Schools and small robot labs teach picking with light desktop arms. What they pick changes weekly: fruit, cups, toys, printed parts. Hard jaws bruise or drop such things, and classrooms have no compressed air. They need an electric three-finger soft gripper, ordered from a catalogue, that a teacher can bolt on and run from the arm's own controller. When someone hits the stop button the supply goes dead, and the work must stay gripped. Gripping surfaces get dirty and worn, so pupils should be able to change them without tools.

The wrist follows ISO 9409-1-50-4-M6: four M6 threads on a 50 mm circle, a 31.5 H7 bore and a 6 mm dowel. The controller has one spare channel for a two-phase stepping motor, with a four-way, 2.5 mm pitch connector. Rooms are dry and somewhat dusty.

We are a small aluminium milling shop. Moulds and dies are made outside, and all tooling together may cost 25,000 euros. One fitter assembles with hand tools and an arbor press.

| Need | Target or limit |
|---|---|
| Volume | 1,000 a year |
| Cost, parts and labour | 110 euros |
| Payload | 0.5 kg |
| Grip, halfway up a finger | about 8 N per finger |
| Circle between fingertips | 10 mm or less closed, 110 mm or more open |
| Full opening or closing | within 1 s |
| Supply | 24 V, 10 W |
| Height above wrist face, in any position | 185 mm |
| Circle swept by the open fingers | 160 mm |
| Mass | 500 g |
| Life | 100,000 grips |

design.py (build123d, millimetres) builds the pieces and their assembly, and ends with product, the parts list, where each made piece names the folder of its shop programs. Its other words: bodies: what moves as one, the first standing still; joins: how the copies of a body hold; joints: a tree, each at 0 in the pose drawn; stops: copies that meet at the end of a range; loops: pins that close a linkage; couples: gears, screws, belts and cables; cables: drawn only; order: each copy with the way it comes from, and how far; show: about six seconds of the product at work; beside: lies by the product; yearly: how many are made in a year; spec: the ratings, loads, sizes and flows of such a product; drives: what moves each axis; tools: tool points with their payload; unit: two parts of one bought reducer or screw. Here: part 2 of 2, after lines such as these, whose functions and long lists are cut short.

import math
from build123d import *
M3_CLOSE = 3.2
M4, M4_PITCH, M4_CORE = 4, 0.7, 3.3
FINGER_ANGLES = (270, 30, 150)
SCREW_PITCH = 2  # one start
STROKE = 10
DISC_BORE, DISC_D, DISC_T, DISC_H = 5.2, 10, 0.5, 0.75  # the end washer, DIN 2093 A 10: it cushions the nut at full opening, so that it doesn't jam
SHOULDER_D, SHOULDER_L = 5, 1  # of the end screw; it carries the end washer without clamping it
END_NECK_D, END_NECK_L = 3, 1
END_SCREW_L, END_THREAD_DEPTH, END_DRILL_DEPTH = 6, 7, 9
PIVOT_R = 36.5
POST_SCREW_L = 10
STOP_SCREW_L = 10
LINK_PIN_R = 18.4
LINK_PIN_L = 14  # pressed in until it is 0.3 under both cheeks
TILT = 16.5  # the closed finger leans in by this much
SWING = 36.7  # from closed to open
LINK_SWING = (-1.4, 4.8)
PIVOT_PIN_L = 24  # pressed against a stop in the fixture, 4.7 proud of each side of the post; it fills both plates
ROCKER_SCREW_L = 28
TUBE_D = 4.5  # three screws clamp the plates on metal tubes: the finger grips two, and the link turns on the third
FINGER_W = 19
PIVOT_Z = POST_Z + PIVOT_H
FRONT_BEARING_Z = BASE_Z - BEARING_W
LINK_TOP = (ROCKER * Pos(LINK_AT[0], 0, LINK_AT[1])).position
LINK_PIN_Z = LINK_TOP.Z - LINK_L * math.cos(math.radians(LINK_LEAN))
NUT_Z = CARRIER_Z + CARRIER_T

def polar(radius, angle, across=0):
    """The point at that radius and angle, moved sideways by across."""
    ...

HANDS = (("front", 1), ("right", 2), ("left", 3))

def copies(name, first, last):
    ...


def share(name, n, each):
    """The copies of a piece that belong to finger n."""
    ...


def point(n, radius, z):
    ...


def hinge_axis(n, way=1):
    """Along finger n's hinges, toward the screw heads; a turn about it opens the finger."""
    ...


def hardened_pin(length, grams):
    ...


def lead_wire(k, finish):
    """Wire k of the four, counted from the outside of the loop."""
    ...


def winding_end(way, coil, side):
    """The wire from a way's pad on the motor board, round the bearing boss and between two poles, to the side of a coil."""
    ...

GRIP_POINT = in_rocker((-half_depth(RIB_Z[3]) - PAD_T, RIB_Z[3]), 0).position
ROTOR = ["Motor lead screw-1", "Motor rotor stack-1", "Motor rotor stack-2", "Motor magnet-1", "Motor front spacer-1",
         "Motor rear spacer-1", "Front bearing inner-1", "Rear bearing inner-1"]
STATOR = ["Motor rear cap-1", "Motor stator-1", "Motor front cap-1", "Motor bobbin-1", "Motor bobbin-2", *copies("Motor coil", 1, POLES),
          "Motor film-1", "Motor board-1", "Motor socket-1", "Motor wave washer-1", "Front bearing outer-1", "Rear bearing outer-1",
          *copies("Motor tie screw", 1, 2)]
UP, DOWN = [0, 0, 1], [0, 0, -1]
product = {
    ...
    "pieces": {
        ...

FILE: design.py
        "Post screw": {"bought": f"ISO7380 M4x{POST_SCREW_L}", "finish": "stainless steel"},
        # The end screw is tightened to 0.8 N m on its shoulder.
        "End screw": {"bought": f"shoulder screw {SHOULDER_D} x {SHOULDER_L}, M4 x {END_SCREW_L}, stainless steel", "material": "stainless steel 303",
                      "finish": "stainless steel", "grams": 2.6,
                      "threads": [{"male": True, "d": M4, "pitch": M4_PITCH, "from": [0, 0, -END_NECK_L], "to": [0, 0, -END_SCREW_L]}]},
        "Stop screw": {"bought": f"ISO4026 M3x{STOP_SCREW_L}", "finish": "stainless steel"},
        # The root and link screws are tightened to 0.5 N m on their tubes; the outer screw's nut is only run up to the plate.
        "Rocker screw": {"bought": f"ISO7380 M3x{ROCKER_SCREW_L}", "finish": "stainless steel"},
        "Lock nut": {"bought": "ISO10511 M3", "finish": "stainless steel"},
        "End washer": {"bought": f"disc spring DIN 2093 A, {DISC_D} x {DISC_BORE} x {DISC_T}, 325 N", "material": "spring steel 51CrV4",
                       "finish": "phosphated, dark grey", "grams": 0.22},
        "Pivot pin": hardened_pin(PIVOT_PIN_L, 1.2),
        "Link pin": hardened_pin(LINK_PIN_L, 0.76),
        "Root tube": {"bought": f"round spacer M3 x {FINGER_W}, bore {M3_CLOSE}, outside {TUBE_D}, aluminium", "material": "aluminium 6061-T6",
                      "finish": "aluminium", "grams": 0.4},
        "Link tube": {"bought": f"round spacer M3 x {FINGER_W}, bore {M3_CLOSE}, outside {TUBE_D} h9, stainless steel", "material": "stainless steel 303",
                      "finish": "stainless steel", "grams": 1.2},
        "Spacer": {"bought": "round spacer M3 x 2, bore 3.2, outside 6, nylon", "material": "pa6", "finish": "natural white nylon", "grams": 0.046},
        # Both plugs and the four wires are one bought lead
        "Motor plug": {"bought": "JST PHR-6 plug with crimp contacts, 2 A", "material": "PA6", "finish": "white plastic", "grams": 0.4},
        "Driver plug": {"bought": "JST XHP-4 plug with crimp contacts, 3 A", "material": "PA6", "finish": "white plastic", "grams": 0.4},
    },
    "bodies": {
        "frame": ["Robot flange-1"],
        "rotor": [*ROTOR, "End washer-1", "End screw-1"],
        "carrier": ["Carrier-1", "Lead nut-1", *copies("Nut screw", 1, 4), *copies("Stop screw", 1, 3), *copies("Link pin", 1, 3)],
        **{f"{hand} link": [f"Link-{n}"] for hand, n in HANDS},
        **{f"{hand} finger": [*share("Side plate", n, 2), f"Finger-{n}", f"Sleeve-{n}", *share("Root tube", n, 2), *share("Rocker screw", n, 4),
                              *share("Lock nut", n, 4), f"Link tube-{n}"] for hand, n in HANDS},
    },
    "joins": [
        *[[f"Pivot pin-{n}", f"Post-{n}", "press"] for _, n in HANDS],
        *[[f"Link pin-{n}", "Carrier-1", "press"] for _, n in HANDS],
        *[[f"Sleeve-{n}", f"Finger-{n}", "snap"] for _, n in HANDS],  # it is stretched on, and its soft tabs are tucked into the cells
    ],
    "joints": [
        {"name": "stroke", "type": "slide", "on": "frame", "moves": "carrier", "at": [0, 0, NUT_Z], "axis": UP, "range": [0, STROKE]},
        {"name": "screw", "type": "hinge", "on": "frame", "moves": "rotor", "at": [0, 0, FRONT_BEARING_Z], "axis": UP},
        *[{"name": f"{hand} pivot", "type": "hinge", "on": "frame", "moves": f"{hand} finger", "at": point(n, PIVOT_R, PIVOT_Z),
           "axis": hinge_axis(n), "range": [0, SWING]} for hand, n in HANDS],
        *[{"name": f"{hand} link pin", "type": "hinge", "on": "carrier", "moves": f"{hand} link", "at": point(n, LINK_PIN_R, LINK_PIN_Z),
           "axis": hinge_axis(n), "range": list(LINK_SWING)} for hand, n in HANDS],
    ],
    "stops": [{"joint": "stroke", "at": 0, "between": ["Stop screw-1", "Base plate-1"]},  # the controller homes here, slowly and at half its current, so that it can back off
              {"joint": "stroke", "at": STROKE, "between": ["Lead nut-1", "End washer-1"]}],  # once the grip is off, it opens at half its current too
    "loops": [{"between": [f"{hand} link", f"{hand} finger"], "at": point(n, LINK_TOP.X, LINK_TOP.Z), "axis": hinge_axis(n)} for hand, n in HANDS],
    "couples": [{"follows": "screw", "drive": "stroke", "ratio": -360 / SCREW_PITCH, "between": ["Motor lead screw-1", "Lead nut-1"], "unit": True}],
    # The rated 90 N takes 0.1 N m, and 15 mm/s is 450 rpm. At the driver's 0.8 A it stalls at about 140 N, at the motor's full 1.3 A at about 230 N; the linkage bears 340 N.
    "drives": [{"joint": "stroke", "by": ["Motor stator-1", "Motor rotor stack-1"], "rated": 90, "peak": 140, "speed": 15, "brake": False}],
    "tools": [{"on": "Sleeve-1", "at": point(1, GRIP_POINT.X, GRIP_POINT.Z), "payload_kg": 0.5}],
    # Supply: one rail, 24 V from the host robot, through its step-and-direction driver, which is set to 0.8 A a phase (about 8 W at full speed, before losses in iron and driver) and rests without current.
    # The host's stop button cuts that rail; the screw then keeps the grip. There is no brake, encoder, sensor or fan.
    # Phase A: driver plug ways 1 and 2, black and green wires, socket ways 1 and 3, motor board, coils 1, 3, 5 and 7.
    # Phase B: driver plug ways 3 and 4, blue and red wires, socket ways 4 and 6, motor board, coils 2, 4, 6 and 8.
    # The lead is supplied loose and lies beside the gripper. In use its motor plug sits in the socket of the motor's rear cap,
    # and the user ties it to the host's wrist for relief.
    "cables": [*[lead_wire(k, finish) for k, finish in enumerate(("black plastic", "#0c7f78 plastic", "#1640a0 plastic", "#c8232c plastic"))],
               winding_end(1, 1, 1), winding_end(3, 3, -1), winding_end(4, 4, -1), winding_end(6, 6, -1)],
    # The lead screw, the end washer, both ends of each pivot pin, the link pins and the link tubes get a lithium grease as they go in.
    "order": [
        {"put": ["Robot flange-1"]},
        {"put": [*STATOR, *ROTOR], "from": UP, "travel": 20},
        {"put": ["Base plate-1"], "from": UP, "travel": 40},
        {"put": copies("Base screw", 1, 2), "from": UP, "travel": 55},
        {"group": "slider", "steps": [
            {"put": ["Carrier-1"]},
            {"put": copies("Stop screw", 1, 3), "from": UP, "travel": 12},
            {"put": ["Lead nut-1"], "from": UP, "travel": 10},
            {"put": copies("Nut screw", 1, 4), "from": UP, "travel": 20},
            {"put": copies("Link", 1, 3), "from": UP, "travel": 15},
            *[{"put": [f"Link pin-{n}"], "from": hinge_axis(n), "travel": 18} for _, n in HANDS]]},
        {"put": ["@slider"], "from": UP, "travel": 35},  # the screw is turned to draw the nut on
        {"put": ["End washer-1"], "from": UP, "travel": 10},
        {"put": ["End screw-1"], "from": UP, "travel": 10},
        *[step for hand, n in HANDS for step in (
            {"group": f"{hand} sleeved finger", "steps": [
                {"put": [f"Finger-{n}"]},
                {"put": share("Root tube", n, 2), "from": hinge_axis(n), "travel": 22},
                {"put": [f"Sleeve-{n}"], "from": [*polar(-math.sin(math.radians(TILT)), FINGER_ANGLES[n - 1]), math.cos(math.radians(TILT))], "travel": 75}]},
            {"group": f"{hand} post", "steps": [
                {"put": [f"Post-{n}"]},
                {"put": [f"Pivot pin-{n}"], "from": hinge_axis(n), "travel": 25},
                {"put": [f"Spacer-{2 * n - 1}"], "from": hinge_axis(n), "travel": 8},
                {"put": [f"Spacer-{2 * n}"], "from": hinge_axis(n, -1), "travel": 8}]},
            {"group": f"{hand} rocker", "steps": [  # stacked in a nest, on three screws that stand on their heads
                {"put": share("Rocker screw", n, 4)[:3]},
                {"put": [f"Side plate-{2 * n - 1}"], "from": hinge_axis(n, -1), "travel": 32},
                {"put": [f"@{hand} sleeved finger"], "from": hinge_axis(n, -1), "travel": 32},
                {"put": [f"@{hand} post"], "from": hinge_axis(n, -1), "travel": 32},
                {"put": [f"Side plate-{2 * n}"], "from": hinge_axis(n, -1), "travel": 9},
                {"put": share("Lock nut", n, 4)[:3], "from": hinge_axis(n, -1), "travel": 8}]},
            {"put": [f"Link tube-{n}"], "from": hinge_axis(n), "travel": 22},
            {"put": [f"@{hand} rocker"], "from": UP, "travel": 30},
            {"put": share("Post screw", n, 2), "from": DOWN, "travel": 15},
            {"put": [f"Rocker screw-{4 * n}"], "from": hinge_axis(n), "travel": 32},
            {"put": [f"Lock nut-{4 * n}"], "from": hinge_axis(n, -1), "travel": 8})],
        {"put": ["Motor plug-1", "Driver plug-1"], "from": UP, "travel": 10},
    ],
    "show": [
        {"move": {"stroke": STROKE}, "seconds": 1.4},
        {"move": {"stroke": 6}, "seconds": 1.2},
        {"move": {"stroke": 4.5}, "seconds": 1},
        {"move": {"stroke": STROKE}, "seconds": 1},
        {"move": {"stroke": 0}, "seconds": 1.4},
    ],
    "beside": ["Motor plug-1", "Driver plug-1"],
    "spec": {"grams": 500, "volts": 24, "watts": 10,
             "work": [{"drive": "stroke", "by": "motor", "out": "front pivot", "travel": 36, "newtons": 400, "rated": 90}],
             "loads": [{"joint": "stroke", "newtons": 340}],
             "mates": [["Robot flange-1", "PCD 50"], ["Base plate-1", "NEMA 17"]]},
}
